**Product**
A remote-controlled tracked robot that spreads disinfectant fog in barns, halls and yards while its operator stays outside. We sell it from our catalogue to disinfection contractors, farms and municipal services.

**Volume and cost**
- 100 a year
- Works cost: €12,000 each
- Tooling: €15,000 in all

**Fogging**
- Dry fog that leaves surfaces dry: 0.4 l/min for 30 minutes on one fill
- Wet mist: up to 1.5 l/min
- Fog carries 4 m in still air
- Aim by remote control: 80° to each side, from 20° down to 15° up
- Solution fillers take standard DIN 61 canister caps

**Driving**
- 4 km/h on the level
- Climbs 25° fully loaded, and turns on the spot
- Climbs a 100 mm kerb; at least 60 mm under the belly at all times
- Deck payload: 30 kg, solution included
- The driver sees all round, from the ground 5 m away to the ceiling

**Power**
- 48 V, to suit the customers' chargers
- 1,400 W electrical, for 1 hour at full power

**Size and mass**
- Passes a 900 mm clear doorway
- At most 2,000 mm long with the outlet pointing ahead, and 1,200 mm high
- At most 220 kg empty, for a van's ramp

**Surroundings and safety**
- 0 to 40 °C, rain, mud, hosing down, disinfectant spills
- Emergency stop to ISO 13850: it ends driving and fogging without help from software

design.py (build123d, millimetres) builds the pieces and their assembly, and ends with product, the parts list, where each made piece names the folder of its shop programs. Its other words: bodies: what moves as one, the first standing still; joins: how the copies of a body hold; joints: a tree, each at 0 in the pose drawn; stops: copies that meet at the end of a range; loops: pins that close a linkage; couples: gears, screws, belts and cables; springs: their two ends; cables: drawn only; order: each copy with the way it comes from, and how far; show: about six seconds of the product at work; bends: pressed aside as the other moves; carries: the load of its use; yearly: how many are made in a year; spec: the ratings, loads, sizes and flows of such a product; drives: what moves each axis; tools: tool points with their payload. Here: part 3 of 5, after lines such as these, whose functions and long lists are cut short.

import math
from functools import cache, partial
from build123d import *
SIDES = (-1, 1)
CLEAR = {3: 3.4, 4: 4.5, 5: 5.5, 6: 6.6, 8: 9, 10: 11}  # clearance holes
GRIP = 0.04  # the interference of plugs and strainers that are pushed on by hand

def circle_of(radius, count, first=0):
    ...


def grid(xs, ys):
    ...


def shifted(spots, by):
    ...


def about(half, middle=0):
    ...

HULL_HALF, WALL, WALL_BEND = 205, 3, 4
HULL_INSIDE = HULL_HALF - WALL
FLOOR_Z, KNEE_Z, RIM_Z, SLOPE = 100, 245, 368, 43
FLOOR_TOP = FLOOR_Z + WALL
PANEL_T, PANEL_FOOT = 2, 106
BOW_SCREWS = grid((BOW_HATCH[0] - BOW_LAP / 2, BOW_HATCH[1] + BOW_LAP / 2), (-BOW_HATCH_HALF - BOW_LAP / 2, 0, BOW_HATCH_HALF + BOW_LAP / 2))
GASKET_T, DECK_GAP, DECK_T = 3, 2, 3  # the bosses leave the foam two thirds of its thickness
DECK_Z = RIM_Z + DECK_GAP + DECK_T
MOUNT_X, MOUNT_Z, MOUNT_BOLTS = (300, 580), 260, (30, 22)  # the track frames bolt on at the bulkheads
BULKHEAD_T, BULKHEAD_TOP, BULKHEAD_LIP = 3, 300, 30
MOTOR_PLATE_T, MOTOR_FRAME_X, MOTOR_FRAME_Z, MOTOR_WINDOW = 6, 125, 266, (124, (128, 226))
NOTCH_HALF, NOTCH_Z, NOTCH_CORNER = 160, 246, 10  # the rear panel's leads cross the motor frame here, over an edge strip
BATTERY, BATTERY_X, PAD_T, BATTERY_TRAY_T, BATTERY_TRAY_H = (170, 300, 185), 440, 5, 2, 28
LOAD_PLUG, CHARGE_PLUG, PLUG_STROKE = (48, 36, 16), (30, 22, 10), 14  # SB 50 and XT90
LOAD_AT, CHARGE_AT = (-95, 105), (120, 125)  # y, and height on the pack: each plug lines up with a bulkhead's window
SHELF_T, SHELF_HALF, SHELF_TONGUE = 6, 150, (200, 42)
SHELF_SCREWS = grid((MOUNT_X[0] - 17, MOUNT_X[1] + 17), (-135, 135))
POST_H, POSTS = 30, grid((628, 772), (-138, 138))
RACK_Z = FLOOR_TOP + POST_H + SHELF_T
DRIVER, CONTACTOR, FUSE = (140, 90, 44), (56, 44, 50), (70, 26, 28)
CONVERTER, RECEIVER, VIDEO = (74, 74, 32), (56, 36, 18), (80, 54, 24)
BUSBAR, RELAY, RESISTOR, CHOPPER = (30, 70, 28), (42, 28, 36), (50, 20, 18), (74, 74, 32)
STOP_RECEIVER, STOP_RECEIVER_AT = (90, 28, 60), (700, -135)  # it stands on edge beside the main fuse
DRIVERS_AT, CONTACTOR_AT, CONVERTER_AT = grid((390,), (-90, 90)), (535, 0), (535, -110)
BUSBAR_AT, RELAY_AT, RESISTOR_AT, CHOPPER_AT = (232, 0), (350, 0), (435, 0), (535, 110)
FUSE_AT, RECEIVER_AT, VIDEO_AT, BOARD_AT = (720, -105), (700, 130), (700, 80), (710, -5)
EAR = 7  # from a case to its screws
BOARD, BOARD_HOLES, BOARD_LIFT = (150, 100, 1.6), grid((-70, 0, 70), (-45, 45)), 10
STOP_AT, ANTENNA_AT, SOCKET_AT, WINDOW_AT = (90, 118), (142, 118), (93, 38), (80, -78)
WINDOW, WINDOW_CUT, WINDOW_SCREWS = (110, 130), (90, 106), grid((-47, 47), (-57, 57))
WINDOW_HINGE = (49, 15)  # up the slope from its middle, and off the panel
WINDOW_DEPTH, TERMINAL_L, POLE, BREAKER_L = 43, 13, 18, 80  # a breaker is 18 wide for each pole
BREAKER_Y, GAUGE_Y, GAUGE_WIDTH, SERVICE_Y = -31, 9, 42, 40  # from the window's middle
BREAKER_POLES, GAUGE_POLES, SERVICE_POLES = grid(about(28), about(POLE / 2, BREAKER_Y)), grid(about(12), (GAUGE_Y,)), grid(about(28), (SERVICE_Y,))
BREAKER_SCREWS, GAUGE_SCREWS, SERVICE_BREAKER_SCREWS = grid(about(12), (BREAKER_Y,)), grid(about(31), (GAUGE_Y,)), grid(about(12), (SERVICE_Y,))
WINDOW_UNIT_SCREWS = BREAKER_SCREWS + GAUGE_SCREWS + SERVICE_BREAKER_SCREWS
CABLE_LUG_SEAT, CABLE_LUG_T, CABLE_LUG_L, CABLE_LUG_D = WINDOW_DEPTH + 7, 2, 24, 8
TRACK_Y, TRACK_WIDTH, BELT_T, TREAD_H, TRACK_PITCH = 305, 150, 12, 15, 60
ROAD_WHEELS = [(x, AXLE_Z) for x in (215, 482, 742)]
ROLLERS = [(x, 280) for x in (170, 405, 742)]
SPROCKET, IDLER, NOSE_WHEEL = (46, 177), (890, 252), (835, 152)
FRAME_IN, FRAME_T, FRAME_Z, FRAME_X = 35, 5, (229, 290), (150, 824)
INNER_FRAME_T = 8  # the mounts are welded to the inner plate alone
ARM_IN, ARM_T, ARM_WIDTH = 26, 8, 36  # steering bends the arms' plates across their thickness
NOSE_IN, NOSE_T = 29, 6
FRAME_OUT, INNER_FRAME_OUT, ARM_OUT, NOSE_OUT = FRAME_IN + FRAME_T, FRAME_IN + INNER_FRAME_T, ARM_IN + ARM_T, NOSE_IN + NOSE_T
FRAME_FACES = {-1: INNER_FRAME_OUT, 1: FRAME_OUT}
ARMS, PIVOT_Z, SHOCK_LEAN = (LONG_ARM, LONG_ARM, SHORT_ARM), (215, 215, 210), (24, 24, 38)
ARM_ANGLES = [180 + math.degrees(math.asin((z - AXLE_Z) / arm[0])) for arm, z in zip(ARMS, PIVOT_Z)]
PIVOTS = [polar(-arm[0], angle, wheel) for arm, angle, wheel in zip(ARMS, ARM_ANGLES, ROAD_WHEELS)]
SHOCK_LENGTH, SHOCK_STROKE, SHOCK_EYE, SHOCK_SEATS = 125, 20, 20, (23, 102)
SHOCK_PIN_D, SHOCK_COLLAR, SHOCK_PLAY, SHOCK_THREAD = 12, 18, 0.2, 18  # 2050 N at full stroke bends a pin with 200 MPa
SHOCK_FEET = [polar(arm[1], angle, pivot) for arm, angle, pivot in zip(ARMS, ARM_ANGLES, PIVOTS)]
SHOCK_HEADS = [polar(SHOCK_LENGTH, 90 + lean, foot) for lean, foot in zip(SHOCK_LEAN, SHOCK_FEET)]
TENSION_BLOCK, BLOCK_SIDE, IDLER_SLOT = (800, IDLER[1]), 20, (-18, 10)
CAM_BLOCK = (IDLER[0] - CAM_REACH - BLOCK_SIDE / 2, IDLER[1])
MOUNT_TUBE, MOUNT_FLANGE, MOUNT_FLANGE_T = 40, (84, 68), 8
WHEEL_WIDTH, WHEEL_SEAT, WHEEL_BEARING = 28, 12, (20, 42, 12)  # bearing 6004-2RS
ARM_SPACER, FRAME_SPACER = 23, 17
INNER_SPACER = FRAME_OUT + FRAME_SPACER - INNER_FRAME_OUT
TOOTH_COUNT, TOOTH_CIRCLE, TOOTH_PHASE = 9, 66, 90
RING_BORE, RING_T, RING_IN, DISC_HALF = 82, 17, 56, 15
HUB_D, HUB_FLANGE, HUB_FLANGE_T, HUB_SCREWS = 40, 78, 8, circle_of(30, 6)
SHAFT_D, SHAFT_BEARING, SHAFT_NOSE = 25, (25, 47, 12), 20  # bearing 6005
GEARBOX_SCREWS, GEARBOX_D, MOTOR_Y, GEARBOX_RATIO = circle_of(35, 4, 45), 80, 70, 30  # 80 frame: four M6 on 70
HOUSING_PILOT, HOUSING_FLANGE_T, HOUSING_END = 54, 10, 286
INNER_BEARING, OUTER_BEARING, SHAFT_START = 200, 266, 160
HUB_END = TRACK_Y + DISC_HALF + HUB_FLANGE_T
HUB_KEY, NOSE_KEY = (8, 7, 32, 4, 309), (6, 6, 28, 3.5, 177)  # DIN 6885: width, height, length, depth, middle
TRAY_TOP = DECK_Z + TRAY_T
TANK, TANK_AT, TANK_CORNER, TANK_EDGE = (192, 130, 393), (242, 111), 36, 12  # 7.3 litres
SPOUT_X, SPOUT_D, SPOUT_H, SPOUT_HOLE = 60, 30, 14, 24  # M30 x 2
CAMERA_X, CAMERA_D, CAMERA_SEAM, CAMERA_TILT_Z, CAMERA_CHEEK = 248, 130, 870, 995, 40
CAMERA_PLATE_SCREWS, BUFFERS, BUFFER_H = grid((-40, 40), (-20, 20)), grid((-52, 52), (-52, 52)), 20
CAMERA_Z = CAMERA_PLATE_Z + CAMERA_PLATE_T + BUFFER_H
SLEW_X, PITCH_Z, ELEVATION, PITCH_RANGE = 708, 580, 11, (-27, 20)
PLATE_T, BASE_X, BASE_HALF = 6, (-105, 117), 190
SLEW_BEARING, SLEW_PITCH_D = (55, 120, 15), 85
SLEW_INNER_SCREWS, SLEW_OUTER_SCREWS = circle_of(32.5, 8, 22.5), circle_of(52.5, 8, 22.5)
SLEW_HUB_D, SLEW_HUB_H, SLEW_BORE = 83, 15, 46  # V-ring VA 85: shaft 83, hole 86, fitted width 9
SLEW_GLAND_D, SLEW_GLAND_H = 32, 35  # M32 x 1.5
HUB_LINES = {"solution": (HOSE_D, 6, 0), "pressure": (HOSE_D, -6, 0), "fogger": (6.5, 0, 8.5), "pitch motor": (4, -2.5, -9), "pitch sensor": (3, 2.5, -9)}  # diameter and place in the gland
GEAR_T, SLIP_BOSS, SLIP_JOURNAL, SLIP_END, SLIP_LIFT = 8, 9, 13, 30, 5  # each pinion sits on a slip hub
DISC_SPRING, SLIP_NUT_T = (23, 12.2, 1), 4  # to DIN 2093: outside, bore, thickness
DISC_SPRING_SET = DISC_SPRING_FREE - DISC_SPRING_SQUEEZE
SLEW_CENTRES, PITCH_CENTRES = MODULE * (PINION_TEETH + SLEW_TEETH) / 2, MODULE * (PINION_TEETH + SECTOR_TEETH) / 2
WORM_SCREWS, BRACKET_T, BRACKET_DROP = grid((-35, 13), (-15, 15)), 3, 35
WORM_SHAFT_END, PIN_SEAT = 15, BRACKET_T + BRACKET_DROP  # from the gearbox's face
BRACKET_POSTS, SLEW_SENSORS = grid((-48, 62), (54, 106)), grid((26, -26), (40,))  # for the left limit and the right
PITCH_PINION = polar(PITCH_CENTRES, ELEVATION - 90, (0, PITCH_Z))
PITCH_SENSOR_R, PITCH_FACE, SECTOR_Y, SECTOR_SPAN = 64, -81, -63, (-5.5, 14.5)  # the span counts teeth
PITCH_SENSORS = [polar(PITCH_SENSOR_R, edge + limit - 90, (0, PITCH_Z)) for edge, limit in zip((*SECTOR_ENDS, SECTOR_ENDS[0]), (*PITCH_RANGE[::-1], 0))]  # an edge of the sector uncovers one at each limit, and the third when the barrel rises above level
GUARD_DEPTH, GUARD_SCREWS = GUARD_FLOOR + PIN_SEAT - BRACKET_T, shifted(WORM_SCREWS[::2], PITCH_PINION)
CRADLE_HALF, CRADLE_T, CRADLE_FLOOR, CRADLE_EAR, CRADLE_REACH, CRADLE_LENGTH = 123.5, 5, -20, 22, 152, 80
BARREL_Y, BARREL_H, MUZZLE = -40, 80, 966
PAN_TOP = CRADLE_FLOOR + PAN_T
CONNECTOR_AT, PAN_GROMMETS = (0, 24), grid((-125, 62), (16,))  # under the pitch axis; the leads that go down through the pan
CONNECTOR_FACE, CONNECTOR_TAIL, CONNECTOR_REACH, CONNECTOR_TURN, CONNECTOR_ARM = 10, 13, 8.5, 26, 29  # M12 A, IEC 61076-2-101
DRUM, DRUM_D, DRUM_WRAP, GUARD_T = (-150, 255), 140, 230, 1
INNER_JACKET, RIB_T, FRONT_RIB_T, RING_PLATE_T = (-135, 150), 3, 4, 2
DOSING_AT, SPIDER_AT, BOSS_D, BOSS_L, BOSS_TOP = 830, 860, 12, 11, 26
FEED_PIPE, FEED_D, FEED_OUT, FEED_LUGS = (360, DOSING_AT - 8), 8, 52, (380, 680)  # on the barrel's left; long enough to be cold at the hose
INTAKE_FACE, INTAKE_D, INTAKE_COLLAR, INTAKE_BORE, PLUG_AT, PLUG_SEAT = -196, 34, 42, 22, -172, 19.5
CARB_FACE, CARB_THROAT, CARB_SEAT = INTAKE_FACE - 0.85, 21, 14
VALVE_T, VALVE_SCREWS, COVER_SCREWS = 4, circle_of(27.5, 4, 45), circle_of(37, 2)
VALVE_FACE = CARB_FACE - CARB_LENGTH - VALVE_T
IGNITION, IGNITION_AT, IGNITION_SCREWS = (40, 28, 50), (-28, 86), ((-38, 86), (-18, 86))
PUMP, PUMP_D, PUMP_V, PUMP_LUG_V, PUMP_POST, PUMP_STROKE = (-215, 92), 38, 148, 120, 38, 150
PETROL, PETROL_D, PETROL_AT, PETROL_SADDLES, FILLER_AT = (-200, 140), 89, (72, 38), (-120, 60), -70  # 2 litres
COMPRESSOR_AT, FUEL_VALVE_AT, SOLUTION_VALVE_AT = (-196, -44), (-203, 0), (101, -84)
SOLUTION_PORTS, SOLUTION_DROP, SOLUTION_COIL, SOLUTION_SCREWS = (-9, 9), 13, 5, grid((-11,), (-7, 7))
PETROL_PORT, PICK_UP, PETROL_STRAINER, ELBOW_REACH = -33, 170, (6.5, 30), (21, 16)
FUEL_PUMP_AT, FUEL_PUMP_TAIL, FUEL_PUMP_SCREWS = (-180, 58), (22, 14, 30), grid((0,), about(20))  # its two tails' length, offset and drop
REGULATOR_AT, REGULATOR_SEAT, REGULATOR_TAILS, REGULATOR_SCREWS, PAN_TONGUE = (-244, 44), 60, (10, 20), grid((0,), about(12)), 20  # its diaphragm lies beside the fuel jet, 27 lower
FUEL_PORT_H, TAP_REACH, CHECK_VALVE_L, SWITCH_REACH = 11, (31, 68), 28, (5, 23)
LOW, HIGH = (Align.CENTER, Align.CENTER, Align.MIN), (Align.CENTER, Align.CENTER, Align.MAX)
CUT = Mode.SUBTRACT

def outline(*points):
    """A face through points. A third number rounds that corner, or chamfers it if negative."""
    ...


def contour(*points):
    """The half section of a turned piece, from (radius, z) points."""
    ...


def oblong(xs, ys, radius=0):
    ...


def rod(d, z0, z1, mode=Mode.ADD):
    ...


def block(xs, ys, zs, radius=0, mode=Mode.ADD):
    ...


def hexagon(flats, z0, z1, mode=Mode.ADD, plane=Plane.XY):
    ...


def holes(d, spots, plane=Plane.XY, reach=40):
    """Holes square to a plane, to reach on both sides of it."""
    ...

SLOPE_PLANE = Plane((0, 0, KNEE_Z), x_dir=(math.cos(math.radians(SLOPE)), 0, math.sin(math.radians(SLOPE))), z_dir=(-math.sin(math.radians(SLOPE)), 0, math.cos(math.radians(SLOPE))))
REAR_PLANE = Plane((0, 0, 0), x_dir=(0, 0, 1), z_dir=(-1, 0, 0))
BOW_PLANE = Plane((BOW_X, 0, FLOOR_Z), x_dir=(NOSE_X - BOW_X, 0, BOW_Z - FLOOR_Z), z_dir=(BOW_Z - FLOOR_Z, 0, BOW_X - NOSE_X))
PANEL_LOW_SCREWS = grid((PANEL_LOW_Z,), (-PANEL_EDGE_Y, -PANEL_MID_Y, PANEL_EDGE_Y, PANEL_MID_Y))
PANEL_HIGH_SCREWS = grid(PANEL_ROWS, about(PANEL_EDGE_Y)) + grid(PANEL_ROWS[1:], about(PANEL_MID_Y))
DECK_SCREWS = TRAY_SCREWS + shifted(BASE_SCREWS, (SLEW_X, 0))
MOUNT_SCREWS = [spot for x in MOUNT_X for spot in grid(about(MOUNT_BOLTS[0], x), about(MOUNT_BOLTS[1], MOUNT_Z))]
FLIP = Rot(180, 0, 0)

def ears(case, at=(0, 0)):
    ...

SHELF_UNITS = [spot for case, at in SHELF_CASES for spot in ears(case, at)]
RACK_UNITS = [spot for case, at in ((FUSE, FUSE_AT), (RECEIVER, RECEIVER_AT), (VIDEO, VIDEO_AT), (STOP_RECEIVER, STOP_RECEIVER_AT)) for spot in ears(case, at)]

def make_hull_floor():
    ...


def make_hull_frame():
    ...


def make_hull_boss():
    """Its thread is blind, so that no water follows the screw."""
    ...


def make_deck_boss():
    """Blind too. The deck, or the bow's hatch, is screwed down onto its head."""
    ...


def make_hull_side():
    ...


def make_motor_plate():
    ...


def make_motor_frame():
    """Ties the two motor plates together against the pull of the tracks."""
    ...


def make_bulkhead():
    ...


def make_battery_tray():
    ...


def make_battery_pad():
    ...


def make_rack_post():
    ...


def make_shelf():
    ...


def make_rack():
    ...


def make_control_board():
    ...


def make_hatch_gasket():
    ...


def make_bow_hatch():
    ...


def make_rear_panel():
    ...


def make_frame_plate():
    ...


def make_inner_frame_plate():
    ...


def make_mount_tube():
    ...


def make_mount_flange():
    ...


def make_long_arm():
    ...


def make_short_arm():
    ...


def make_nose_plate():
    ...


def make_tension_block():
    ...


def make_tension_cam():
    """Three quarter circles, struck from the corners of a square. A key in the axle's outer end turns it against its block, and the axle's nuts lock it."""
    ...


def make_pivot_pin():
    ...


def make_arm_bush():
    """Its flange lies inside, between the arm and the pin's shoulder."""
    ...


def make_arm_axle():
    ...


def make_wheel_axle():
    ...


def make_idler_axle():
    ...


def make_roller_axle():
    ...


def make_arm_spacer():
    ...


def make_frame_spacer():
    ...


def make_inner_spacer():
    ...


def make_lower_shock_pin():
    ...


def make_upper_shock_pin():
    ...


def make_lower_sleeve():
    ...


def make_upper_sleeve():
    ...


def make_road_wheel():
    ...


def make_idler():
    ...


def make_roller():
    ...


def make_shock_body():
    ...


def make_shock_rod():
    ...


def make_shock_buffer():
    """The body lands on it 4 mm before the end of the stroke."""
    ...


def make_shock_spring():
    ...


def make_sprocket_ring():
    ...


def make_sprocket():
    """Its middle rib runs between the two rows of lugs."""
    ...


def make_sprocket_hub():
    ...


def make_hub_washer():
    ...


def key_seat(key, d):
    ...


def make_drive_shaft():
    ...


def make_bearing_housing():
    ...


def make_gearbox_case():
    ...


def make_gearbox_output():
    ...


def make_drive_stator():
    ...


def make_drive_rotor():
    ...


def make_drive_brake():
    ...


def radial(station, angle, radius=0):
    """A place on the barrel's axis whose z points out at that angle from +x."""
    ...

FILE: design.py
def make_fuel_jet():
    with BuildPart() as jet:
        rod(3, 1 - CARB_SEAT, 0)  # its mouth lies just under the axis
        rod(8, -7, 0)
        hexagon(11, 0, 5)
        rod(4, 5, 16)
        holes(1.5, [(0, 0)])
    return jet.part


def make_petrol_elbow():
    out, tail = ELBOW_REACH
    with BuildPart() as elbow:
        rod(8, -8, 0)
        rod(4, -PICK_UP, 0)
        block(about(5.5), about(5.5), (0, out + 5), 2)
        with Locations(Plane.YZ.location * Pos(0, out)):
            rod(4, 0, tail)
            rod(2.5, 0, tail, CUT)
        rod(2.6, -PICK_UP, out + 2, CUT)
    return elbow.part


def make_petrol_strainer():
    """A gauze thimble on the pick-up pipe, slim enough to pass its boss. Its meshes are not drawn"""
    d, length = PETROL_STRAINER
    with BuildPart() as thimble:
        rod(d, 6 - length, 6)
        rod(4 - GRIP, 0, 6, CUT)
        rod(d - 1, 7 - length, 0, CUT)
        with Locations((0, 0, 3 - length / 2)), PolarLocations(d / 2, 4):
            Box(3, 2.5, length - 12, mode=CUT)
    return thimble.part


def make_fuel_pump():
    """Both its tails point to the rear."""
    length, apart, drop = FUEL_PUMP_TAIL
    with BuildPart() as pump:
        block(about(14), about(28), (0, 12), 3)
        with Locations(Plane.XZ.location * Pos(0, 22)):
            rod(32, *about(28))
        with Locations(*[Plane.YZ.location * Pos(y, drop) for y in about(apart)]):
            rod(4, -length, 0)
            rod(2.5, -length, 0, CUT)
        holes(4, FUEL_PUMP_SCREWS, reach=7)
    return pump.part


def make_fuel_filter():
    """Petrol comes in from below, rises through the element to the regulator, and leaves at the front."""
    inlet, outlet = REGULATOR_TAILS
    with BuildPart() as bowl:
        block(about(13), about(17), (0, 18), 4)
        rod(26, 18, REGULATOR_SEAT)
        rod(24, REGULATOR_SEAT, REGULATOR_SEAT + 4)
        rod(4, -inlet, 0)
        rod(2.5, -inlet, 6, CUT)
        with Locations(Plane.YZ.location * Pos(0, FUEL_PORT_H)):
            rod(4, 0, outlet)
            rod(2.5, 6, outlet, CUT)
        holes(4, REGULATOR_SCREWS, reach=7)
    return bowl.part


def make_fuel_regulator():
    with BuildPart() as head:
        revolve(contour((0, 0), (16, 0), (22, 6), (22, 14, 1), (16, 14), (14, 19, 2), (0, 19)), Axis.Z)
        rod(24, 0, 5, CUT)  # the filter's bowl screws in here
        holes(2, [(0, 0)], Plane.XY.offset(19), 4)  # the diaphragm's vent
    return head.part


def make_dosing_nozzle():
    out, socket = FEED_OUT - BOSS_TOP, DOSING_AT - FEED_PIPE[1]
    rearward = Plane((0, 0, out), z_dir=(-1, 0, 0))
    with BuildPart() as nozzle:
        rod(8, -14, 0)
        rod(11, 0, out)
        block(about(6), about(6), about(6, out), 2)
        hexagon(14, 12, 22, plane=rearward)  # the cutting ring's nut
        with Locations(rearward):
            rod(11, 0, 12)
            rod(FEED_D, socket, 22, CUT)
            rod(5, 0, socket, CUT)
        rod(3.5, -14, out + 2, CUT)
    return nozzle.part


def make_spark_plug():
    with BuildPart() as plug:
        rod(10, -8.6, 0)
        rod(15, 0, 4)
        hexagon(16, 4, 10)
        rod(10, 10, 30)
        rod(15, 26, 46)  # its cap
    return plug.part


def make_pressure_tap():
    with BuildPart() as tap:
        rod(8, -9, 0)
        hexagon(13, 0, 6)
        rod(14, 6, TAP_REACH[0] + 7)
        with Locations(Location((0, 0, TAP_REACH[0]), (90, 0, 0))):
            rod(13, 0, 14)
            rod(19, 14, 38)  # check valve
            rod(9, 38, 54)
            rod(18, 54, TAP_REACH[1])
            rod(4, 0, TAP_REACH[1], CUT)
        rod(4, -9, TAP_REACH[0] + 3, CUT)
    return tap.part


def make_check_valve():
    """It lets the crests of the engine's pulses through to the flame switch, and its bleed lets them go again."""
    with BuildPart() as valve:
        rod(8, -9, 0)
        hexagon(13, 0, 5)
        rod(7, 5, 14)  # its cooling stem
        hexagon(14, 14, CHECK_VALVE_L)
        rod(8, CHECK_VALVE_L - 9, CHECK_VALVE_L, CUT)
        rod(3, -9, CHECK_VALVE_L, CUT)
    return valve.part


def make_flame_switch():
    with BuildPart() as switch:
        rod(8, -7, 0)
        hexagon(13, 0, SWITCH_REACH[0])
        rod(22, *SWITCH_REACH)
    return switch.part


def make_ignition():
    with BuildPart() as module:
        block(about(IGNITION[0] / 2, IGNITION_AT[0]), about(IGNITION[1] / 2, IGNITION_AT[1]), (-IGNITION[2], 0))
        fillet(module.edges(), 4)
        holes(4, IGNITION_SCREWS, reach=8)
    return module.part


def make_compressor():
    with BuildPart() as pump:
        block(about(16), about(28), (0, 12), 3)
        with Locations(Plane.XZ.location * Pos(0, 19)):
            rod(28, *about(30))
        holes(4, grid((0,), about(20)), reach=7)
    return pump.part


def make_fuel_valve():
    with BuildPart() as valve:
        block(about(12), about(12), (0, 16), 3)
        rod(21, 16, 38)
        with Locations(Plane.XZ.location * Pos(0, FUEL_PORT_H)):
            rod(4, *about(18))
            rod(2.5, *about(18), CUT)
        holes(4, grid(about(7), (0,)), reach=7)
    return valve.part


def make_solution_valve():
    """Both its tails point inboard, and the spindle of its needle outboard."""
    spindle = Plane.XZ.shift_origin((SOLUTION_PORTS[0], 0, SOLUTION_DROP))
    with BuildPart() as valve:
        block(about(18), about(13), (0, 24), 3)
        with Locations((SOLUTION_COIL, 0)):
            rod(24, 24, 54)
        with Locations(*[Plane.XZ.location * Pos(x, SOLUTION_DROP) for x in SOLUTION_PORTS]):
            rod(8, 0, 25)
            rod(6.5, -3, 25, CUT)
        with Locations(Plane.YZ.location * Pos(0, SOLUTION_DROP)):
            rod(5, *SOLUTION_PORTS, CUT)
        hexagon(12, -19, -13, plane=spindle)
        with Locations(spindle):
            rod(5.1, -19, -8, CUT)
        holes(4, SOLUTION_SCREWS, reach=7)
    return valve.part


def make_valve_handle():
    with BuildPart() as handle:
        rod(5, 8.1, 26)
        rod(9, 25, 31)
        with BuildSketch(Plane.XY.offset(26)), PolarLocations(0, 2, 45, 180):
            SlotOverall(28, 4)
        extrude(amount=4)
    return handle.part


def make_pump_barrel():
    (rear, front), r = PUMP, PUMP_D / 2
    with BuildPart() as barrel:
        revolve(contour((0, rear), (r + 2, rear, 4), (r + 2, rear + 22), (r, rear + 22), (r, front - 20), (r + 2, front - 20), (r + 2, front, 4), (4.1, front), (4.1, front - 10), (r - 1, front - 10), (r - 1, front - 20 - PUMP_STROKE), (0, front - 20 - PUMP_STROKE)), Axis.Z)
        rod(PUMP_D - 2, rear + 10, front - 23 - PUMP_STROKE, CUT)
        rod(4, rear - 10, front, CUT)
        for station in (DRUM[0], PUMP_POST + RIB_T):
            block(about(8), (PUMP_LUG_V - PUMP_V - 8, 0.5 - r), (station, station + 8))
            holes(5, [(0, PUMP_LUG_V - PUMP_V)], Plane.XY.offset(station), 8)
    return barrel.part

def make_pump_plunger():
    front, r = PUMP[1], PUMP_D / 2 - 1.05
    piston = front - 20 - PUMP_STROKE
    with BuildPart() as plunger:
        revolve(contour((0, piston), (r, piston), (r, piston + 10), (4, piston + 10), (4, front + 4), (12, front + 4, 2), (12, front + 69, 9), (0, front + 69)), Axis.Z)
    return plunger.part


def cased(case, fins=0):
    """An electric unit with an ear and a block of terminals at each end."""
    length, width, height = case
    with BuildPart() as unit:
        block(about(length / 2 + EAR + 6), about(min(width / 2, 14)), (0, 2), 3)
        block(about(length / 2), about(width / 2), (0, height - 8), 2)
        for end in SIDES:
            block(about(6, end * (length / 2 - 6)), about(width / 2 - 3), (0, height))
        for k in range(fins):
            block(about(length / 2 - 15), about(1, (k + 0.5) * width / fins - width / 2), (height - 9, height))
        holes(CLEAR[4], ears(case))
    return unit.part


def make_battery():
    """Its sockets face along the robot, the load's forward and the charger's back, so that it drops through the hull's opening with 14 to spare on each side."""
    length, width, height = BATTERY
    with BuildPart() as pack:
        block(about(length / 2), about(width / 2), (0, height), 6)
        chamfer(pack.edges().group_by(Axis.Z)[0], 3)
        for end, (_, wide, high), (y, z) in ((1, LOAD_PLUG, LOAD_AT), (-1, CHARGE_PLUG, CHARGE_AT)):
            face = Plane.YZ.offset(end * length / 2)
            extrude(face * oblong(about(wide / 2 + 3, y), about(high / 2 + 3, z), 3), end * PLUG_STROKE)
            extrude(face * oblong(about(wide / 2, y), about(high / 2 - GRIP / 2, z), 2), end * PLUG_STROKE, mode=CUT)
            extrude(face * oblong(about(50), (height - 45, height - 20), 8), -end * 15, mode=CUT)  # a grip
    return pack.part


def make_battery_plug(size):
    length, width, height = size
    with BuildPart() as plug:
        extrude(Plane.YZ * oblong(about(width / 2), about(height / 2), 2), length)
        chamfer(plug.edges().group_by(Axis.X)[0], 1)
    return plug.part


def make_edge_strip():
    with BuildPart() as trim:
        extrude(Plane.XZ * oblong((-2, WALL + 2), (-8, 2), 1.5), NOTCH_HALF - NOTCH_CORNER, both=True)
        block((0, WALL), about(NOTCH_HALF), (-8, 0), mode=CUT)
    return trim.part


def make_window_frame():
    (length, width), (x, y) = WINDOW, (size / 2 - 1 for size in WINDOW_CUT)
    with BuildPart() as frame:
        block(about(length / 2), about(width / 2), (0, 11), 9)
        fillet(frame.edges().group_by(Axis.Z)[-1], 2.5)
        block(about(x), about(y), (-WINDOW_DEPTH - 2, 0), 3)
        block(about(x - 2), about(y - 2), (-WINDOW_DEPTH, 11), 2, CUT)
        holes(11, BREAKER_POLES, Plane.XY.offset(-WINDOW_DEPTH), 3)
        holes(8, GAUGE_POLES + SERVICE_POLES, Plane.XY.offset(-WINDOW_DEPTH), 3)
        holes(CLEAR[4], WINDOW_UNIT_SCREWS, Plane.XY.offset(-WINDOW_DEPTH), 3)
        holes(4, WINDOW_SCREWS, reach=8)
    return frame.part


def make_window_lid():
    x, y = WINDOW_HINGE[0], WINDOW[1] / 2 - 7
    with BuildPart() as lid:
        extrude(Plane.XZ * outline((-x, 11), (x, 11), (x - 6, 33, 8), (20 - x, 33, 5), (16 - x, 16), (-x, 16)), y, both=True)
        extrude(Plane.XZ * outline((18 - x, 11), (x - 2, 11), (x - 8, 31, 6), (22 - x, 31, 3)), y - 2, both=True, mode=CUT)
        with Locations(*[Plane.XZ.location * Pos(*WINDOW_HINGE, offset) for offset in about(34)]):
            Cylinder(4, 24)  # hinge knuckles
    return lid.part


def make_window_latch():
    x = 14 - WINDOW[0] / 2
    with BuildPart() as latch:
        block(about(6, x), about(50), (16, 19), 3)
        with Locations(*grid((x,), about(36))):
            rod(13, 16, 29)
        block((x - 14, x), about(12), (16, 19), 3)
    return latch.part


def window_unit(ys, screws):
    """The stepped body of a breaker or gauge, which is screwed to the floor of the window's box."""
    block(about(BREAKER_L / 2), ys, (-WINDOW_DEPTH, 2))
    block(about(22), ys, (2, 16))
    holes(4, screws, Plane.XY.offset(-WINDOW_DEPTH), 8)


def make_breaker():
    with BuildPart() as breaker:
        window_unit(about(POLE, BREAKER_Y), BREAKER_SCREWS)
        block((-2, 8), about(POLE - 3, BREAKER_Y), (16, 26), 2)
        with Locations(*BREAKER_POLES):
            rod(10, -CABLE_LUG_SEAT, 0)
            rod(6, -CABLE_LUG_SEAT, 10 - CABLE_LUG_SEAT, CUT)
    return breaker.part


def make_service_breaker():
    with BuildPart() as breaker:
        window_unit(about(POLE / 2, SERVICE_Y), SERVICE_BREAKER_SCREWS)
        block((-2, 8), about(POLE / 2 - 3, SERVICE_Y), (16, 26), 2)
        with Locations(*SERVICE_POLES):
            rod(7, -WINDOW_DEPTH - TERMINAL_L, 0)
    return breaker.part


def make_charge_gauge():
    with BuildPart() as gauge:
        window_unit(about(GAUGE_WIDTH / 2, GAUGE_Y), GAUGE_SCREWS)
        with Locations(*GAUGE_POLES):
            rod(7, -WINDOW_DEPTH - TERMINAL_L, 0)
    return gauge.part


def make_cable_lug():
    with BuildPart() as lug:
        block((-6, 11), about(6), (0, CABLE_LUG_T), 4)
        with Locations(Plane.YZ.location * Pos(0, CABLE_LUG_D / 2 - 0.5)):
            rod(CABLE_LUG_D, 9, CABLE_LUG_L)
        holes(6.4, [(0, 0)])
    return lug.part


def make_panel_connector():
    with BuildPart() as connector:
        rod(16, 4 - CONNECTOR_TAIL, CONNECTOR_FACE)
        rod(20, -3, 0)
        rod(11, -CONNECTOR_TAIL, 0)  # its solder ends
        rod(12, 1, CONNECTOR_FACE, CUT)
    return connector.part


def make_cable_connector():
    with BuildPart() as connector:
        rod(12, 0, CONNECTOR_REACH)
        rod(20, CONNECTOR_REACH, 14)  # its knurled ring
        rod(15, 14, CONNECTOR_TURN + 8)
        with Locations(Plane.YZ.location * Pos(0, CONNECTOR_TURN)):
            rod(13, 0, CONNECTOR_ARM)
    return connector.part


def make_stop_body():
    with BuildPart() as body:
        revolve(contour((0, -13), (11, -13), (11, 0), (14.75, 0), (14.75, 11, 1.2), (9.15, 11), (9.15, 5), (0, 5)), Axis.Z)
    return body.part


def make_stop_head():
    with BuildPart() as head:
        revolve(contour((0, 10), (9, 10), (9, 20), (20, 20, 1.5), (20, 37, 9.5), (0, 39)), Axis.Z)
    return head.part


def make_stop_contacts():
    with BuildPart() as contacts:
        block(about(14.75), about(14.75), (-19, -13), 2)
        with GridLocations(10, 0, 2, 1), Locations((0, 0, -19)):
            Box(9.7, 38, 28, align=HIGH)
    return contacts.part


def make_panel_nut(d, height=5, flats=None):
    with BuildPart() as nut:
        hexagon(flats or d + 5, -height, 0)
        holes(d, [(0, 0)])
    return nut.part


def make_socket():
    with BuildPart() as socket:
        block(about(16), about(16), (0, 3), 4)
        with Locations(*grid(about(12.5), about(12.5))):
            rod(5, 3, 4.5)  # the heads of the four screws in its flange
        revolve(contour((0, -24), (11, -24), (11, 0), (13, 0), (13, 9), (15.5, 9), (15.5, 19, 3), (0, 19)), Axis.Z)
        block((12, 24), about(2.5), (15, 18), 1)  # the dust cap's tab
    return socket.part


def make_antenna_base():
    with BuildPart() as base:
        hexagon(24, 0, 6)
        revolve(contour((0, -16), (8, -16), (8, 0), (10, 0), (10, 44), (8, 44), (8, 48), (10.5, 48, -1), (10.5, 62, -1), (0, 62)), Axis.Z)
    return base.part


def make_antenna_whip():
    with BuildPart() as whip:
        revolve(contour((0, 62), (9, 62), (9, 76), (4, 92), (3, 112), (1.5, 114), (1.5, 178), (3.5, 180), (3.5, 196), (1.5, 198), (1.5, 254), (2.5, 255), (2.5, 266, 2), (0, 266)), Axis.Z)
    return whip.part


def make_worm_gearbox():
    with BuildPart() as gearbox:
        block((-40, 18), about(20), (-33, 0), 3)
        rod(13, 0, 1)
        holes(8.1, [(0, 0)])
        holes(4, WORM_SCREWS, reach=6)
    return gearbox.part


def make_worm_motor():
    with BuildPart() as motor:
        with Locations(Plane.YZ.location * Pos(0, -16.5)):
            rod(31.5, -92, -40)
            rod(12.6, -94.4, -92)
        with Locations(*[(-96, y, -16.5) for y in about(10.4)]):
            Box(8, 0.5, 2.8)  # solder tags
    return motor.part


def make_worm_shaft():
    with BuildPart() as shaft:
        rod(8, -33, WORM_SHAFT_END)
        chamfer(shaft.edges().filter_by(GeomType.CIRCLE), 0.4)
        block((3, 5), about(5), (3, WORM_SHAFT_END), mode=CUT)
    return shaft.part


def make_sensor():
    with BuildPart() as sensor:
        rod(8, -30, 0)
    return sensor.part


def make_slew_outer_ring():
    p, (_, outside, width), h = SLEW_PITCH_D / 2, SLEW_BEARING, 4.2
    with BuildPart() as ring:
        revolve(contour((p + 0.25, 0), (outside / 2, 0, -0.7), (outside / 2, width, -0.7), (p + 0.25, width), (p + 0.25, width / 2 + h), (p + 0.25 + h, width / 2), (p + 0.25, width / 2 - h)), Axis.Z)
        holes(5.5, SLEW_OUTER_SCREWS)
        holes(9.5, SLEW_OUTER_SCREWS, reach=5.4)
    return ring.part


def make_slew_inner_ring():
    p, (bore, _, width), h = SLEW_PITCH_D / 2, SLEW_BEARING, 4.2
    with BuildPart() as ring:
        revolve(contour((bore / 2, 0, -0.7), (p - 0.25, 0), (p - 0.25, width / 2 - h), (p, width / 2 - h), (p + h, width / 2), (p, width / 2 + h), (p - 0.25, width / 2 + h), (p - 0.25, width), (bore / 2, width, -0.7)), Axis.Z)
        holes(5, SLEW_INNER_SCREWS)
    return ring.part


def make_buffer():
    with BuildPart() as buffer:
        rod(20, 0, BUFFER_H)
        rod(6, -10, 0)
        rod(6, BUFFER_H - 7, BUFFER_H, CUT)
    return buffer.part


def make_gland(bore):
    with BuildPart() as gland:
        hexagon(19, 0, 3.5)
        revolve(contour((bore / 2, 25), (10.6, 25, 4), (10.6, 5.5), (7.6, 5.5), (7.6, 0), (8, 0), (8, -8), (5.5, -8), (5.5, 15), (bore / 2, 15)), Axis.Z)
        holes(11, [(0, 0)], reach=5)
    return gland.part


def make_slew_gland():
    r, bore, top = SLEW_GLAND_D / 2, 12.5, SLEW_GLAND_H
    with BuildPart() as gland:
        hexagon(36, 0, 8)
        revolve(contour((bore, top), (17.5, top, 4), (17.5, 8), (r, 8), (r, -14), (bore, -14)), Axis.Z)
        holes(2 * bore, [(0, 0)])
        rod(2 * bore + 0.2, 12, top - 2)  # the slit rubber insert
        for d, *spot in HUB_LINES.values():
            holes(d, [spot])
    return gland.part


def make_grommet(hole, bore, t):
    """It is pushed in by its tapered lip."""
    r = hole / 2
    with BuildPart() as grommet:
        revolve(contour((bore / 2, 2, 0.4), (r + 2.5, 2, 0.8), (r + 2.5, 0), (r, 0), (r, -t), (r + 1.2, -t), (r + 1.2, -t - 0.6), (r - 0.5, -t - 2.5), (bore / 2, -t - 2.5, 0.4)), Axis.Z)
    return grommet.part


# Standard parts


def make_bearing_inner(size):
    with BuildPart() as ring:
        rod(size[0] + 7, 0, size[2])
        holes(size[0], [(0, 0)])
    return ring.part


def make_bearing_outer(size):
    with BuildPart() as ring:
        revolve(contour((size[0] / 2 + 3.6, 0), (size[1] / 2, 0, -0.3), (size[1] / 2, size[2], -0.3), (size[0] / 2 + 3.6, size[2])), Axis.Z)
    return ring.part


def make_bore_circlip():
    with BuildPart() as clip:
        with BuildSketch():
            Circle(22.25)
            with Locations((0, -0.8)):
                Circle(19, mode=CUT)
            with Locations((-6, -18.3), (6, -18.3)):
                Circle(2.9)
                Circle(1.25, mode=CUT)
            Rectangle(7.1, 50, align=(Align.CENTER, Align.MAX), mode=CUT)
        extrude(amount=1.75)
    return clip.part


def make_shaft_circlip():
    with BuildPart() as clip:
        with BuildSketch():
            with Locations((0, 0.6)):
                Circle(14.35)
            with Locations((-4.1, -13.4), (4.1, -13.4)):
                Circle(2.4)
                Circle(1, mode=CUT)
            Circle(11.95, mode=CUT)
            Rectangle(4.2, 50, align=(Align.CENTER, Align.MAX), mode=CUT)
        extrude(amount=1.2)
    return clip.part


def make_shaft_seal():
    """Its dust lip faces the track."""
    with BuildPart() as seal:
        revolve(contour((23.5, 0, -0.6), (23.5, 7, -0.6), (21.2, 7), (21.2, 2), (17.1, 2), (17.3, 6.6), (16.6, 6.6), (15, 5), (16.4, 2), (15, 0.4), (15.4, 0)), Axis.Z)
    return seal.part


def make_v_ring():
    """As fitted: its lip is bent back by 2 mm."""
    r, top = SLEW_HUB_D / 2, SLEW_HUB_H - PLATE_T
    with BuildPart() as ring:
        revolve(contour((r, 2.2), (r + 5.5, 0), (r + 6.5, 0), (r + 6.5, 0.8), (r + 2, 3.6), (r + 6, 3.6), (r + 4, top), (r, top)), Axis.Z)
    return ring.part


def make_key(key):
    with BuildPart() as bar:
        with BuildSketch():
            SlotOverall(key[2], key[0])
        extrude(amount=key[1])
    return bar.part


def shank(d, length):
    revolve(contour((0, -length), (d / 2, -length, -min(0.12 * d, 0.6)), (d / 2, 0), (0, 0)), Axis.Z)


@cache
def make_cap_screw(d, length):
    head, key = {3: (5.5, 2.5), 4: (7, 3), 5: (8.5, 4), 6: (10, 5), 8: (13, 6)}[d]
    with BuildPart() as screw:
        shank(d, length)
        revolve(contour((0, 0), (head / 2, 0), (head / 2, d, -0.08 * d), (0, d)), Axis.Z)
        hexagon(key, 0.45 * d, d, CUT)
    return screw.part


@cache
def make_button_screw(d, length):
    head, height, key = {4: (7.6, 2.2, 2.5), 5: (9.5, 2.75, 3), 6: (10.5, 3.3, 4)}[d]
    with BuildPart() as screw:
        shank(d, length)
        revolve(contour((0, 0), (head / 2, 0), (head / 2, 0.45 * height, 0.3 * height), (0.65 * key, height), (0, height)), Axis.Z)
        hexagon(key, 0.4 * height, height, CUT)
    return screw.part


def make_countersunk_screw(length):
    with BuildPart() as screw:
        shank(8, length)
        revolve(contour((0, 0), (8.96, 0), (4, -4.96), (0, -4.96)), Axis.Z)
        hexagon(5, -3.5, 0, CUT)
    return screw.part


FLATS = {5: 8, 6: 10, 8: 13, 10: 16, 12: 18}


def hexagon_head(d, height):
    flats = FLATS[d]
    revolve(contour((0, 0), (0.58 * flats, 0), (0.58 * flats, height - 0.06 * flats), (0.49 * flats, height), (0, height)), Axis.Z)
    hexagon(flats, 0, height, Mode.INTERSECT)


@cache
def make_bolt(d, length):
    with BuildPart() as bolt:
        hexagon_head(d, {5: 3.5, 6: 4, 8: 5.3, 10: 6.4}[d])
        shank(d, length)
    return bolt.part


@cache
def make_nut(d, height, collar=0):
    with BuildPart() as nut:
        hexagon_head(d, height)
        if collar:
            rod(0.92 * FLATS[d], height, height + collar)
        holes(d, [(0, 0)])
    return nut.part


def flange_head(d):
    flange, edge = {8: (17.9, 1.2), 12: (26, 1.8)}[d]
    hexagon_head(d, d)
    revolve(contour((0, 0), (flange / 2, 0), (flange / 2, edge), (FLATS[d] / 2, 2 * edge), (0, 2 * edge)), Axis.Z)


@cache
def make_flange_bolt(d, length):
    with BuildPart() as bolt:
        flange_head(d)
        shank(d, length)
    return bolt.part


def make_flange_nut(d):
    with BuildPart() as nut:
        flange_head(d)
        holes(d, [(0, 0)])
    return nut.part


def make_knurled_nut():
    with BuildPart() as nut:
        revolve(contour((3, 0), (6, 0), (6, 7.8), (12, 7.8, -0.4), (12, 13.8, -0.4), (3, 13.8)), Axis.Z)
    return nut.part


def make_disc_spring():
    """As its nut presses it."""
    outside, bore, t = DISC_SPRING
    with BuildPart() as spring:
        revolve(contour((outside / 2, 0), (outside / 2, t), (bore / 2, DISC_SPRING_SET), (bore / 2, DISC_SPRING_SET - t)), Axis.Z)
    return spring.part


def make_slip_nut():
    flats, t = 17, SLIP_NUT_T
    with BuildPart() as nut:
        revolve(contour((6, 0, -0.2), (0.58 * flats, 0), (0.58 * flats, t - 0.052 * flats), (0.49 * flats, t), (6, t, -0.2)), Axis.Z)
        hexagon(flats, 0, t, Mode.INTERSECT)
    return nut.part


def make_set_screw():
    with BuildPart() as screw:
        shank(5, 6)
        hexagon(2.5, -2.3, 0, CUT)
    return screw.part


def make_standoff(d, flats, length, stud):
    with BuildPart() as standoff:
        hexagon(flats, 0, length)
        shank(d, stud)
        rod(d, length - 2 * d, length, CUT)
    return standoff.part


# Places


def across(spot, y, face, turn=0):
    """On an axis across the robot through (x, z), with its own z toward face."""
    return Pos(spot[0], y, spot[1]) * Rot(0, -turn, 0) * Rot(-90 * face, 0, 0)


def on_track(spot, side, out, width, turn=0):
    """So far from a track's middle, facing outward (out = 1) or toward the hull (-1)."""
    return across(spot, side * (TRACK_Y + out * width), side * out, turn)


def on_edge(y, x=0):
    return Location((x, y, 0), (90, 0, 0))


def on_shaft(side, out=0):
    return across(SPROCKET, side * out, side, TOOTH_PHASE)


def shock(side, k):
    return Pos(SHOCK_FEET[k][0], side * TRACK_Y, SHOCK_FEET[k][1]) * Rot(0, -SHOCK_LEAN[k], 0)


def on_slope(spot, z=0):
    return SLOPE_PLANE.location * Pos(*spot, z)


def on_barrel(station):
    return BARREL * Pos(0, 0, station)


BASE = Pos(SLEW_X, 0, DECK_Z)
SLEW_RINGS = BASE * Pos(0, 0, -SLEW_BEARING[2])
BRACKET = BASE * Pos(0, 0, -BRACKET_DROP)
FOGGER = Pos(SLEW_X, 0, PITCH_Z) * Rot(0, -ELEVATION, 0)
BARREL = FOGGER * Plane((0, BARREL_Y, BARREL_H), x_dir=(0, 1, 0), z_dir=(1, 0, 0)).location
PETROL_AXIS = FOGGER * Plane((0, *PETROL_AT), x_dir=(0, 1, 0), z_dir=(1, 0, 0)).location
CARB = on_barrel(CARB_FACE)
AIR_JET, FUEL_JET = on_barrel(VALVE_FACE + VALVE_T + 3.5), CARB * radial(-CARB_THROAT, 270, CARB_SEAT)
PETROL_ELBOW = PETROL_AXIS * Location((0, PETROL_PORT, PETROL[0] - RIB_T), (0, 180, -90))  # its tail points down
NOZZLE, CHECK_VALVE = BARREL * radial(DOSING_AT, 0, BOSS_TOP), BARREL * radial(PLUG_AT, 0, INTAKE_COLLAR / 2)
FUEL_PUMP, REGULATOR = FOGGER * Pos(*FUEL_PUMP_AT, CRADLE_FLOOR) * FLIP, FOGGER * Pos(*REGULATOR_AT, PAN_TOP)
NEEDLE = CARB * radial(-CARB_THROAT, 90)
PANEL_CONNECTOR = FOGGER * Pos(*CONNECTOR_AT, PAN_TOP) * FLIP
CABLE_CONNECTOR = PANEL_CONNECTOR * Location((0, 0, CONNECTOR_FACE - CONNECTOR_REACH), 180)  # its lead leaves to the rear
SOLUTION_VALVE = FOGGER * Pos(*SOLUTION_VALVE_AT, CRADLE_FLOOR) * FLIP
HANDLE = SOLUTION_VALVE * across((SOLUTION_PORTS[0], SOLUTION_DROP), 0, 1)
TURRET = Pos(SLEW_X, 0, 0)
WORMS = [BRACKET * Pos(0, SLEW_CENTRES, -BRACKET_T) * Rot(0, 0, 180), TURRET * across(PITCH_PINION, PITCH_FACE, 1)]
WORM_SHAFTS = [WORMS[0], WORMS[1] * Rot(0, 0, -ELEVATION)]
SLIP_HUBS = [place * Pos(0, 0, SLIP_LIFT) for place in WORM_SHAFTS]
PINIONS = [place * Pos(0, 0, SLIP_BOSS) for place in SLIP_HUBS]
SENSORS = [SLEW_RINGS * Pos(*spot, -GEAR_T - 2) for spot in SLEW_SENSORS] + [TURRET * across(spot, SECTOR_Y - PLATE_T / 2 - 1, 1) for spot in PITCH_SENSORS]
GUARD = TURRET * across((0, 0), PITCH_FACE + BRACKET_T + GUARD_DEPTH, -1)
TANKS = [Pos(TANK_AT[0], side * TANK_AT[1], TRAY_TOP) for side in SIDES]
UNIONS = [place * Pos(SPOUT_X, 0, TANK[2] + SPOUT_H) for place in TANKS]
CAMERA = Pos(CAMERA_X, 0, CAMERA_Z)
CAMERA_HEAD = Pos(CAMERA_X, 0, CAMERA_TILT_Z)
BATTERY_Z = FLOOR_TOP + BATTERY_TRAY_T + PAD_T
LOAD_SOCKET = Pos(BATTERY_X + BATTERY[0] / 2, LOAD_AT[0], BATTERY_Z + LOAD_AT[1])
CHARGE_SOCKET = Location((BATTERY_X - BATTERY[0] / 2, CHARGE_AT[0], BATTERY_Z + CHARGE_AT[1]), 180)
CABLE_LUGS = [on_slope(spot, -CABLE_LUG_SEAT) * FLIP for spot in shifted(BREAKER_POLES, WINDOW_AT)]  # all point up the slope
SHELF_Z = BULKHEAD_TOP + SHELF_T
BOARD_Z = RACK_Z + BOARD_LIFT
PANEL_PLACES = [REAR_PLANE.location * Pos(*spot) for spot in PANEL_LOW_SCREWS] + [on_slope(spot) for spot in PANEL_HIGH_SCREWS]

# Every axle of a track: its wheels, its place, the plates' outer face and the spacer on it
STATIONS = [*[("Road wheel", spot, ARM_OUT, ARM_SPACER) for spot in ROAD_WHEELS], *[("Roller", spot, FRAME_OUT, FRAME_SPACER) for spot in ROLLERS], ("Idler", IDLER, NOSE_OUT, ARM_SPACER), ("Nose wheel", NOSE_WHEEL, NOSE_OUT, ARM_SPACER)]
PAIRS = grid(SIDES, SIDES)  # side, out
UNITS = grid(SIDES, range(3))  # side, arm
ARM_PLATES = [(side, k, out) for side, k in UNITS for out in SIDES]
WHEELS = [(side, k, out) for side in SIDES for k in range(len(STATIONS)) for out in SIDES]
KEYS = {  # the copies of a piece, in their order
    **{kind: [key for key in WHEELS if STATIONS[key[1]][0] == kind] for kind in ("Road wheel", "Roller", "Idler", "Nose wheel")},
    **{name: [key for key in WHEELS if STATIONS[key[1]][3] == length and key[2] in outs]
       for name, length, outs in (("Arm spacer", ARM_SPACER, SIDES), ("Frame spacer", FRAME_SPACER, (1,)), ("Inner spacer", FRAME_SPACER, (-1,)))},
    **{name: WHEELS for name in ("Wheel bearing outer", "Wheel bearing inner", "Wheel circlip", "Axle nut")},
    "Arm axle": UNITS, "Wheel axle": grid(SIDES, (5, 7)), "Roller axle": grid(SIDES, (3, 4)),
    "Long arm": [key for key in ARM_PLATES if key[1] < 2], "Short arm": [key for key in ARM_PLATES if key[1] == 2],
    **{name: ARM_PLATES for name in ("Arm bush", "Pivot bolt", "Lower shock bolt", "Upper shock bolt")},
    **{name: UNITS for name in ("Pivot pin", "Shock body", "Shock rod", "Shock spring", "Shock buffer", "Lower shock pin", "Upper shock pin", "Lower sleeve", "Upper sleeve")},
    **{name: PAIRS for name in ("Nose plate", "Block bolt", "Cam block bolt", "Shaft bearing outer", "Shaft bearing inner")},
}


def on_axle(key, along=0):
    """Counted from the inner face of that wheel's bearing."""
    side, k, out = key
    return on_track(STATIONS[k][1], side, out, STATIONS[k][2] + STATIONS[k][3] + along)


def many(part, places):
    return [place * part for place in places]


if __name__ == "__main__":
    panel_nut, m4x8, m5x8 = make_panel_nut(22), make_button_screw(4, 8), make_button_screw(5, 8)
    assembly = Compound(children=[
        Location() * make_hull_floor(),  # Hull floor-1
        Location() * make_hull_frame(),  # Hull frame-1
        *many(make_hull_side(), [on_edge(side * (HULL_HALF - WALL / 2)) for side in SIDES]),  # Hull side
        *many(make_motor_plate(), [on_edge(side * (HULL_INSIDE - MOTOR_PLATE_T / 2)) for side in SIDES]),  # Motor plate
        Plane.YZ.offset(MOTOR_FRAME_X).location * make_motor_frame(),  # Motor frame-1
        Pos(MOTOR_FRAME_X, 0, NOTCH_Z) * make_edge_strip(),  # Edge strip-1
        *many(make_hull_boss(), [place * Pos(0, 0, -PANEL_T - WALL) for place in PANEL_PLACES] + [Pos(*spot, BULKHEAD_TOP - BULKHEAD_T) for spot in SHELF_SCREWS]),  # Hull boss
        *many(make_deck_boss(), [Pos(*spot, RIM_Z) for spot in DECK_SCREWS] + [BOW_PLANE.location * Pos(*spot) for spot in BOW_SCREWS]),  # Deck boss
        *many(make_bulkhead(), [Location((x, 0, 0), turn) for x, turn in zip(MOUNT_X, (0, 180))]),  # Bulkhead
        Pos(BATTERY_X, 0, FLOOR_TOP) * make_battery_tray(),  # Battery tray-1
        *many(make_rack_post(), [Pos(*spot, FLOOR_TOP) for spot in POSTS]),  # Rack post
        *many(make_battery_pad(), [Pos(BATTERY_X, 0, z) for z in (BATTERY_Z - PAD_T, BATTERY_Z + BATTERY[2])]),  # Battery pad
        Pos(BATTERY_X, 0, BATTERY_Z) * make_battery(),  # Battery-1
        LOAD_SOCKET * make_battery_plug(LOAD_PLUG),  # Load plug-1
        CHARGE_SOCKET * make_battery_plug(CHARGE_PLUG),  # Charge plug-1
        Pos(0, 0, BULKHEAD_TOP) * make_shelf(),  # Shelf-1
        *many(make_button_screw(5, 12), [Pos(*spot, SHELF_Z) for spot in SHELF_SCREWS]),  # Shelf screw
        *many(cased(DRIVER, 9), [Pos(*spot, SHELF_Z) for spot in DRIVERS_AT]),  # Motor driver
        Pos(*CONTACTOR_AT, SHELF_Z) * cased(CONTACTOR),  # Contactor-1
        Pos(*CONVERTER_AT, SHELF_Z) * cased(CONVERTER, 8),  # Converter-1
        Pos(*BUSBAR_AT, SHELF_Z) * cased(BUSBAR),  # Minus busbar-1
        Pos(*RELAY_AT, SHELF_Z) * cased(RELAY),  # Stop relay-1
        Pos(*RESISTOR_AT, SHELF_Z) * cased(RESISTOR, 3),  # Precharge resistor-1
        Pos(*CHOPPER_AT, SHELF_Z) * cased(CHOPPER, 8),  # Braking chopper-1
        *many(make_cap_screw(4, 8), [Pos(*spot, SHELF_Z + 2) for spot in SHELF_UNITS]),  # Shelf unit screw
        Pos(0, 0, RACK_Z) * make_rack(),  # Rack-1
        *many(make_button_screw(5, 12), [Pos(*spot, RACK_Z) for spot in POSTS]),  # Rack screw
        Pos(*FUSE_AT, RACK_Z) * cased(FUSE),  # Main fuse-1
        Pos(*RECEIVER_AT, RACK_Z) * cased(RECEIVER),  # Receiver-1
        Pos(*VIDEO_AT, RACK_Z) * cased(VIDEO, 6),  # Video transmitter-1
        Pos(*STOP_RECEIVER_AT, RACK_Z) * cased(STOP_RECEIVER),  # Stop receiver-1
        *many(make_cap_screw(4, 8), [Pos(*spot, RACK_Z + 2) for spot in RACK_UNITS]),  # Rack unit screw
        *many(make_standoff(3, 5.5, BOARD_LIFT, 6), [Pos(*spot, RACK_Z) for spot in shifted(BOARD_HOLES, BOARD_AT)]),  # Board standoff
        Pos(*BOARD_AT, BOARD_Z) * make_control_board(),  # Control board-1
        *many(make_cap_screw(3, 6), [Pos(*spot, BOARD_Z + BOARD[2]) for spot in shifted(BOARD_HOLES, BOARD_AT)]),  # Board screw
        BOW_PLANE.location * make_hatch_gasket(),  # Hatch gasket-1
        BOW_PLANE.offset(DECK_GAP).location * make_bow_hatch(),  # Bow hatch-1
        *many(make_button_screw(6, 10), [BOW_PLANE.location * Pos(*spot, DECK_GAP + DECK_T) for spot in BOW_SCREWS]),  # Hatch screw
        Location() * make_rear_panel(),  # Rear panel-1
        *many(m5x8, PANEL_PLACES[:3] + PANEL_PLACES[4:8]),  # Panel screw
        *many(make_bolt(5, 10), PANEL_PLACES[3:4] + PANEL_PLACES[8:]),  # Panel bolt
        on_slope(WINDOW_AT) * make_window_frame(),  # Window frame-1
        on_slope(WINDOW_AT) * make_window_lid(),  # Window lid-1
        on_slope(WINDOW_AT) * make_window_latch(),  # Window latch-1
        on_slope(WINDOW_AT) * make_breaker(),  # Breaker-1
        on_slope(WINDOW_AT) * make_charge_gauge(),  # Charge gauge-1
        on_slope(WINDOW_AT) * make_service_breaker(),  # Service breaker-1
        *many(make_cable_lug(), CABLE_LUGS),  # Cable lug
        *many(make_bolt(6, 10), [place * Pos(0, 0, CABLE_LUG_T) for place in CABLE_LUGS]),  # Terminal bolt
        *many(m4x8, [on_slope(spot, -WINDOW_DEPTH - 2) * FLIP for spot in shifted(WINDOW_UNIT_SCREWS, WINDOW_AT)]),  # Breaker screw
        *many(m4x8, [on_slope(spot, -PANEL_T) * FLIP for spot in shifted(WINDOW_SCREWS, WINDOW_AT)]),  # Window screw
        on_slope(STOP_AT) * make_stop_body(),  # Stop body-1
        on_slope(STOP_AT) * make_stop_head(),  # Stop head-1
        on_slope(STOP_AT) * make_stop_contacts(),  # Stop contacts-1
        on_slope(STOP_AT, -PANEL_T) * panel_nut,  # Stop nut-1
        on_slope(SOCKET_AT) * make_socket(),  # Charging socket-1
        on_slope(SOCKET_AT, -PANEL_T) * panel_nut,  # Socket nut-1
        on_slope(ANTENNA_AT) * make_antenna_base(),  # Antenna base-1
        on_slope(ANTENNA_AT) * make_antenna_whip(),  # Antenna whip-1
        on_slope(ANTENNA_AT, -PANEL_T) * make_panel_nut(16),  # Antenna nut-1
        *many(make_gearbox_case(), [across(SPROCKET, 0, side) for side in SIDES]),  # Gearbox case
        *many(make_gearbox_output(), [on_shaft(side) for side in SIDES]),  # Gearbox output
        *many(make_drive_stator(), [across(SPROCKET, 0, side) for side in SIDES]),  # Drive stator

        *many(make_drive_rotor(), [across(SPROCKET, 0, side) for side in SIDES]),  # Drive rotor
        *many(make_drive_brake(), [across(SPROCKET, 0, side) for side in SIDES]),  # Drive brake
        *many(make_bearing_housing(), [across(SPROCKET, 0, side) for side in SIDES]),  # Bearing housing
        *many(make_cap_screw(6, 30), [across(spot, side * (HULL_HALF + HOUSING_FLANGE_T), side) for side in SIDES for spot in shifted(GEARBOX_SCREWS, SPROCKET)]),  # Housing screw
        *many(make_bearing_outer(SHAFT_BEARING), [on_shaft(side, OUTER_BEARING if out > 0 else INNER_BEARING) for side, out in PAIRS]),  # Shaft bearing outer
        *many(make_bearing_inner(SHAFT_BEARING), [on_shaft(side, OUTER_BEARING if out > 0 else INNER_BEARING) for side, out in PAIRS]),  # Shaft bearing inner
        *many(make_shaft_seal(), [on_shaft(side, HOUSING_END) * FLIP for side in SIDES]),  # Shaft seal
        *many(make_drive_shaft(), [on_shaft(side) for side in SIDES]),  # Drive shaft
        *many(make_shaft_circlip(), [on_shaft(side, INNER_BEARING - 1.25) for side in SIDES]),  # Shaft circlip
        *many(make_key(HUB_KEY), [on_shaft(side) * key_seat(HUB_KEY, SHAFT_D).location for side in SIDES]),  # Hub key
        *many(make_key(NOSE_KEY), [on_shaft(side) * key_seat(NOSE_KEY, SHAFT_NOSE).location for side in SIDES]),  # Gearbox key
        *many(make_sprocket_hub(), [on_shaft(side, TRACK_Y) for side in SIDES]),  # Sprocket hub
        *many(make_sprocket(), [on_shaft(side, TRACK_Y) for side in SIDES]),  # Sprocket
        *many(make_cap_screw(6, 20), [on_shaft(side, HUB_END) * Pos(*spot) for side in SIDES for spot in HUB_SCREWS]),  # Hub screw
        *many(make_sprocket_ring(), [on_track(SPROCKET, side, out, RING_IN, TOOTH_PHASE) for side, out in PAIRS]),  # Sprocket ring
        *many(make_countersunk_screw(30), [on_track(SPROCKET, side, out, RING_IN + RING_T, TOOTH_PHASE) * Pos(*spot) for side, out in PAIRS for spot in circle_of(TOOTH_CIRCLE, TOOTH_COUNT)]),  # Ring screw
        *many(make_hub_washer(), [on_shaft(side, HUB_END) for side in SIDES]),  # Hub washer
        *many(make_cap_screw(8, 20), [on_shaft(side, HUB_END + 4) for side in SIDES]),  # Shaft screw
        *many(make_inner_frame_plate(), [on_edge(side * (TRACK_Y - FRAME_IN - INNER_FRAME_T / 2)) for side in SIDES]),  # Inner frame plate
        *many(make_frame_plate(), [on_edge(side * (TRACK_Y + FRAME_IN + FRAME_T / 2)) for side in SIDES]),  # Frame plate
        *many(make_mount_flange(), [across((x, MOUNT_Z), side * HULL_HALF, side) for side, x in grid(SIDES, MOUNT_X)]),  # Mount flange
        *many(make_mount_tube(), [across((x, MOUNT_Z), side * (HULL_HALF + MOUNT_FLANGE_T), side) for side, x in grid(SIDES, MOUNT_X)]),  # Mount tube
        *many(make_cap_screw(8, 12), [across(spot, side * HULL_INSIDE, -side) for side in SIDES for spot in MOUNT_SCREWS]),  # Mount screw
        *many(make_nose_plate(), [on_edge(side * (TRACK_Y + out * (NOSE_IN + NOSE_T / 2))) for side, out in PAIRS]),  # Nose plate
        *many(make_tension_block(), [on_track(spot, side, 1, 0) for side in SIDES for spot in (TENSION_BLOCK, CAM_BLOCK)]),  # Tension block
        *many(make_bolt(8, 25), [on_track(TENSION_BLOCK, side, out, FRAME_FACES[out]) for side, out in PAIRS]),  # Block bolt
        *many(make_bolt(8, 20), [on_track(CAM_BLOCK, side, out, NOSE_OUT) for side, out in PAIRS]),  # Cam block bolt
        *many(make_tension_cam(), [on_edge(side * TRACK_Y) * Pos(*IDLER) for side in SIDES]),  # Tension cam
        *many(make_long_arm(), [on_track(PIVOTS[k], side, out, ARM_IN, ARM_ANGLES[k]) for side, k, out in KEYS["Long arm"]]),  # Long arm
        *many(make_short_arm(), [on_track(PIVOTS[k], side, out, ARM_IN, ARM_ANGLES[k]) for side, k, out in KEYS["Short arm"]]),  # Short arm
        *many(make_arm_bush(), [on_track(PIVOTS[k], side, out, ARM_OUT) * FLIP for side, k, out in ARM_PLATES]),  # Arm bush
        *many(make_pivot_pin(), [on_track(PIVOTS[k], side, 1, 0) for side, k in UNITS]),  # Pivot pin
        *many(make_bolt(10, 20), [on_track(PIVOTS[k], side, out, FRAME_FACES[out]) for side, k, out in ARM_PLATES]),  # Pivot bolt
        *many(make_shock_body(), [shock(*key) for key in UNITS]),  # Shock body
        *many(make_shock_rod(), [shock(*key) for key in UNITS]),  # Shock rod
        *many(make_shock_spring(), [shock(*key) for key in UNITS]),  # Shock spring
        *many(make_shock_buffer(), [shock(*key) for key in UNITS]),  # Shock buffer
        *many(make_lower_shock_pin(), [on_track(SHOCK_FEET[k], side, 1, 0) for side, k in UNITS]),  # Lower shock pin
        *many(make_upper_shock_pin(), [on_track(SHOCK_HEADS[k], side, 1, 0) for side, k in UNITS]),  # Upper shock pin
        *many(make_lower_sleeve(), [on_track(SHOCK_FEET[k], side, 1, SHOCK_EYE / 2 + SHOCK_PLAY) for side, k in UNITS]),  # Lower sleeve
        *many(make_upper_sleeve(), [on_track(SHOCK_HEADS[k], side, 1, SHOCK_EYE / 2 + SHOCK_PLAY) for side, k in UNITS]),  # Upper sleeve
        *many(make_flange_bolt(8, 16), [on_track(SHOCK_FEET[k], side, out, ARM_OUT) for side, k, out in ARM_PLATES]),  # Lower shock bolt
        *many(make_flange_bolt(8, 16), [on_track(SHOCK_HEADS[k], side, out, FRAME_FACES[out]) for side, k, out in ARM_PLATES]),  # Upper shock bolt
        *many(make_arm_axle(), [on_track(ROAD_WHEELS[k], side, 1, 0) for side, k in UNITS]),  # Arm axle
        *many(make_wheel_axle(), [on_track(STATIONS[k][1], side, 1, 0) for side, k in KEYS["Wheel axle"]]),  # Wheel axle
        *many(make_roller_axle(), [on_track(STATIONS[k][1], side, 1, 0) for side, k in KEYS["Roller axle"]]),  # Roller axle
        *many(make_idler_axle(), [on_track(IDLER, side, 1, 0) for side in SIDES]),  # Idler axle
        *many(make_arm_spacer(), [on_axle(key, -ARM_SPACER) for key in KEYS["Arm spacer"]]),  # Arm spacer
        *many(make_frame_spacer(), [on_axle(key, -FRAME_SPACER) for key in KEYS["Frame spacer"]]),  # Frame spacer
        *many(make_inner_spacer(), [on_axle(key, -INNER_SPACER) for key in KEYS["Inner spacer"]]),  # Inner spacer
        *many(make_road_wheel(), [on_axle(key, -WHEEL_SEAT) for key in KEYS["Road wheel"]]),  # Road wheel
        *many(make_roller(), [on_axle(key, -WHEEL_SEAT) for key in KEYS["Roller"]]),  # Roller
        *many(make_idler(), [on_axle(key, -WHEEL_SEAT) for key in KEYS["Idler"]]),  # Idler
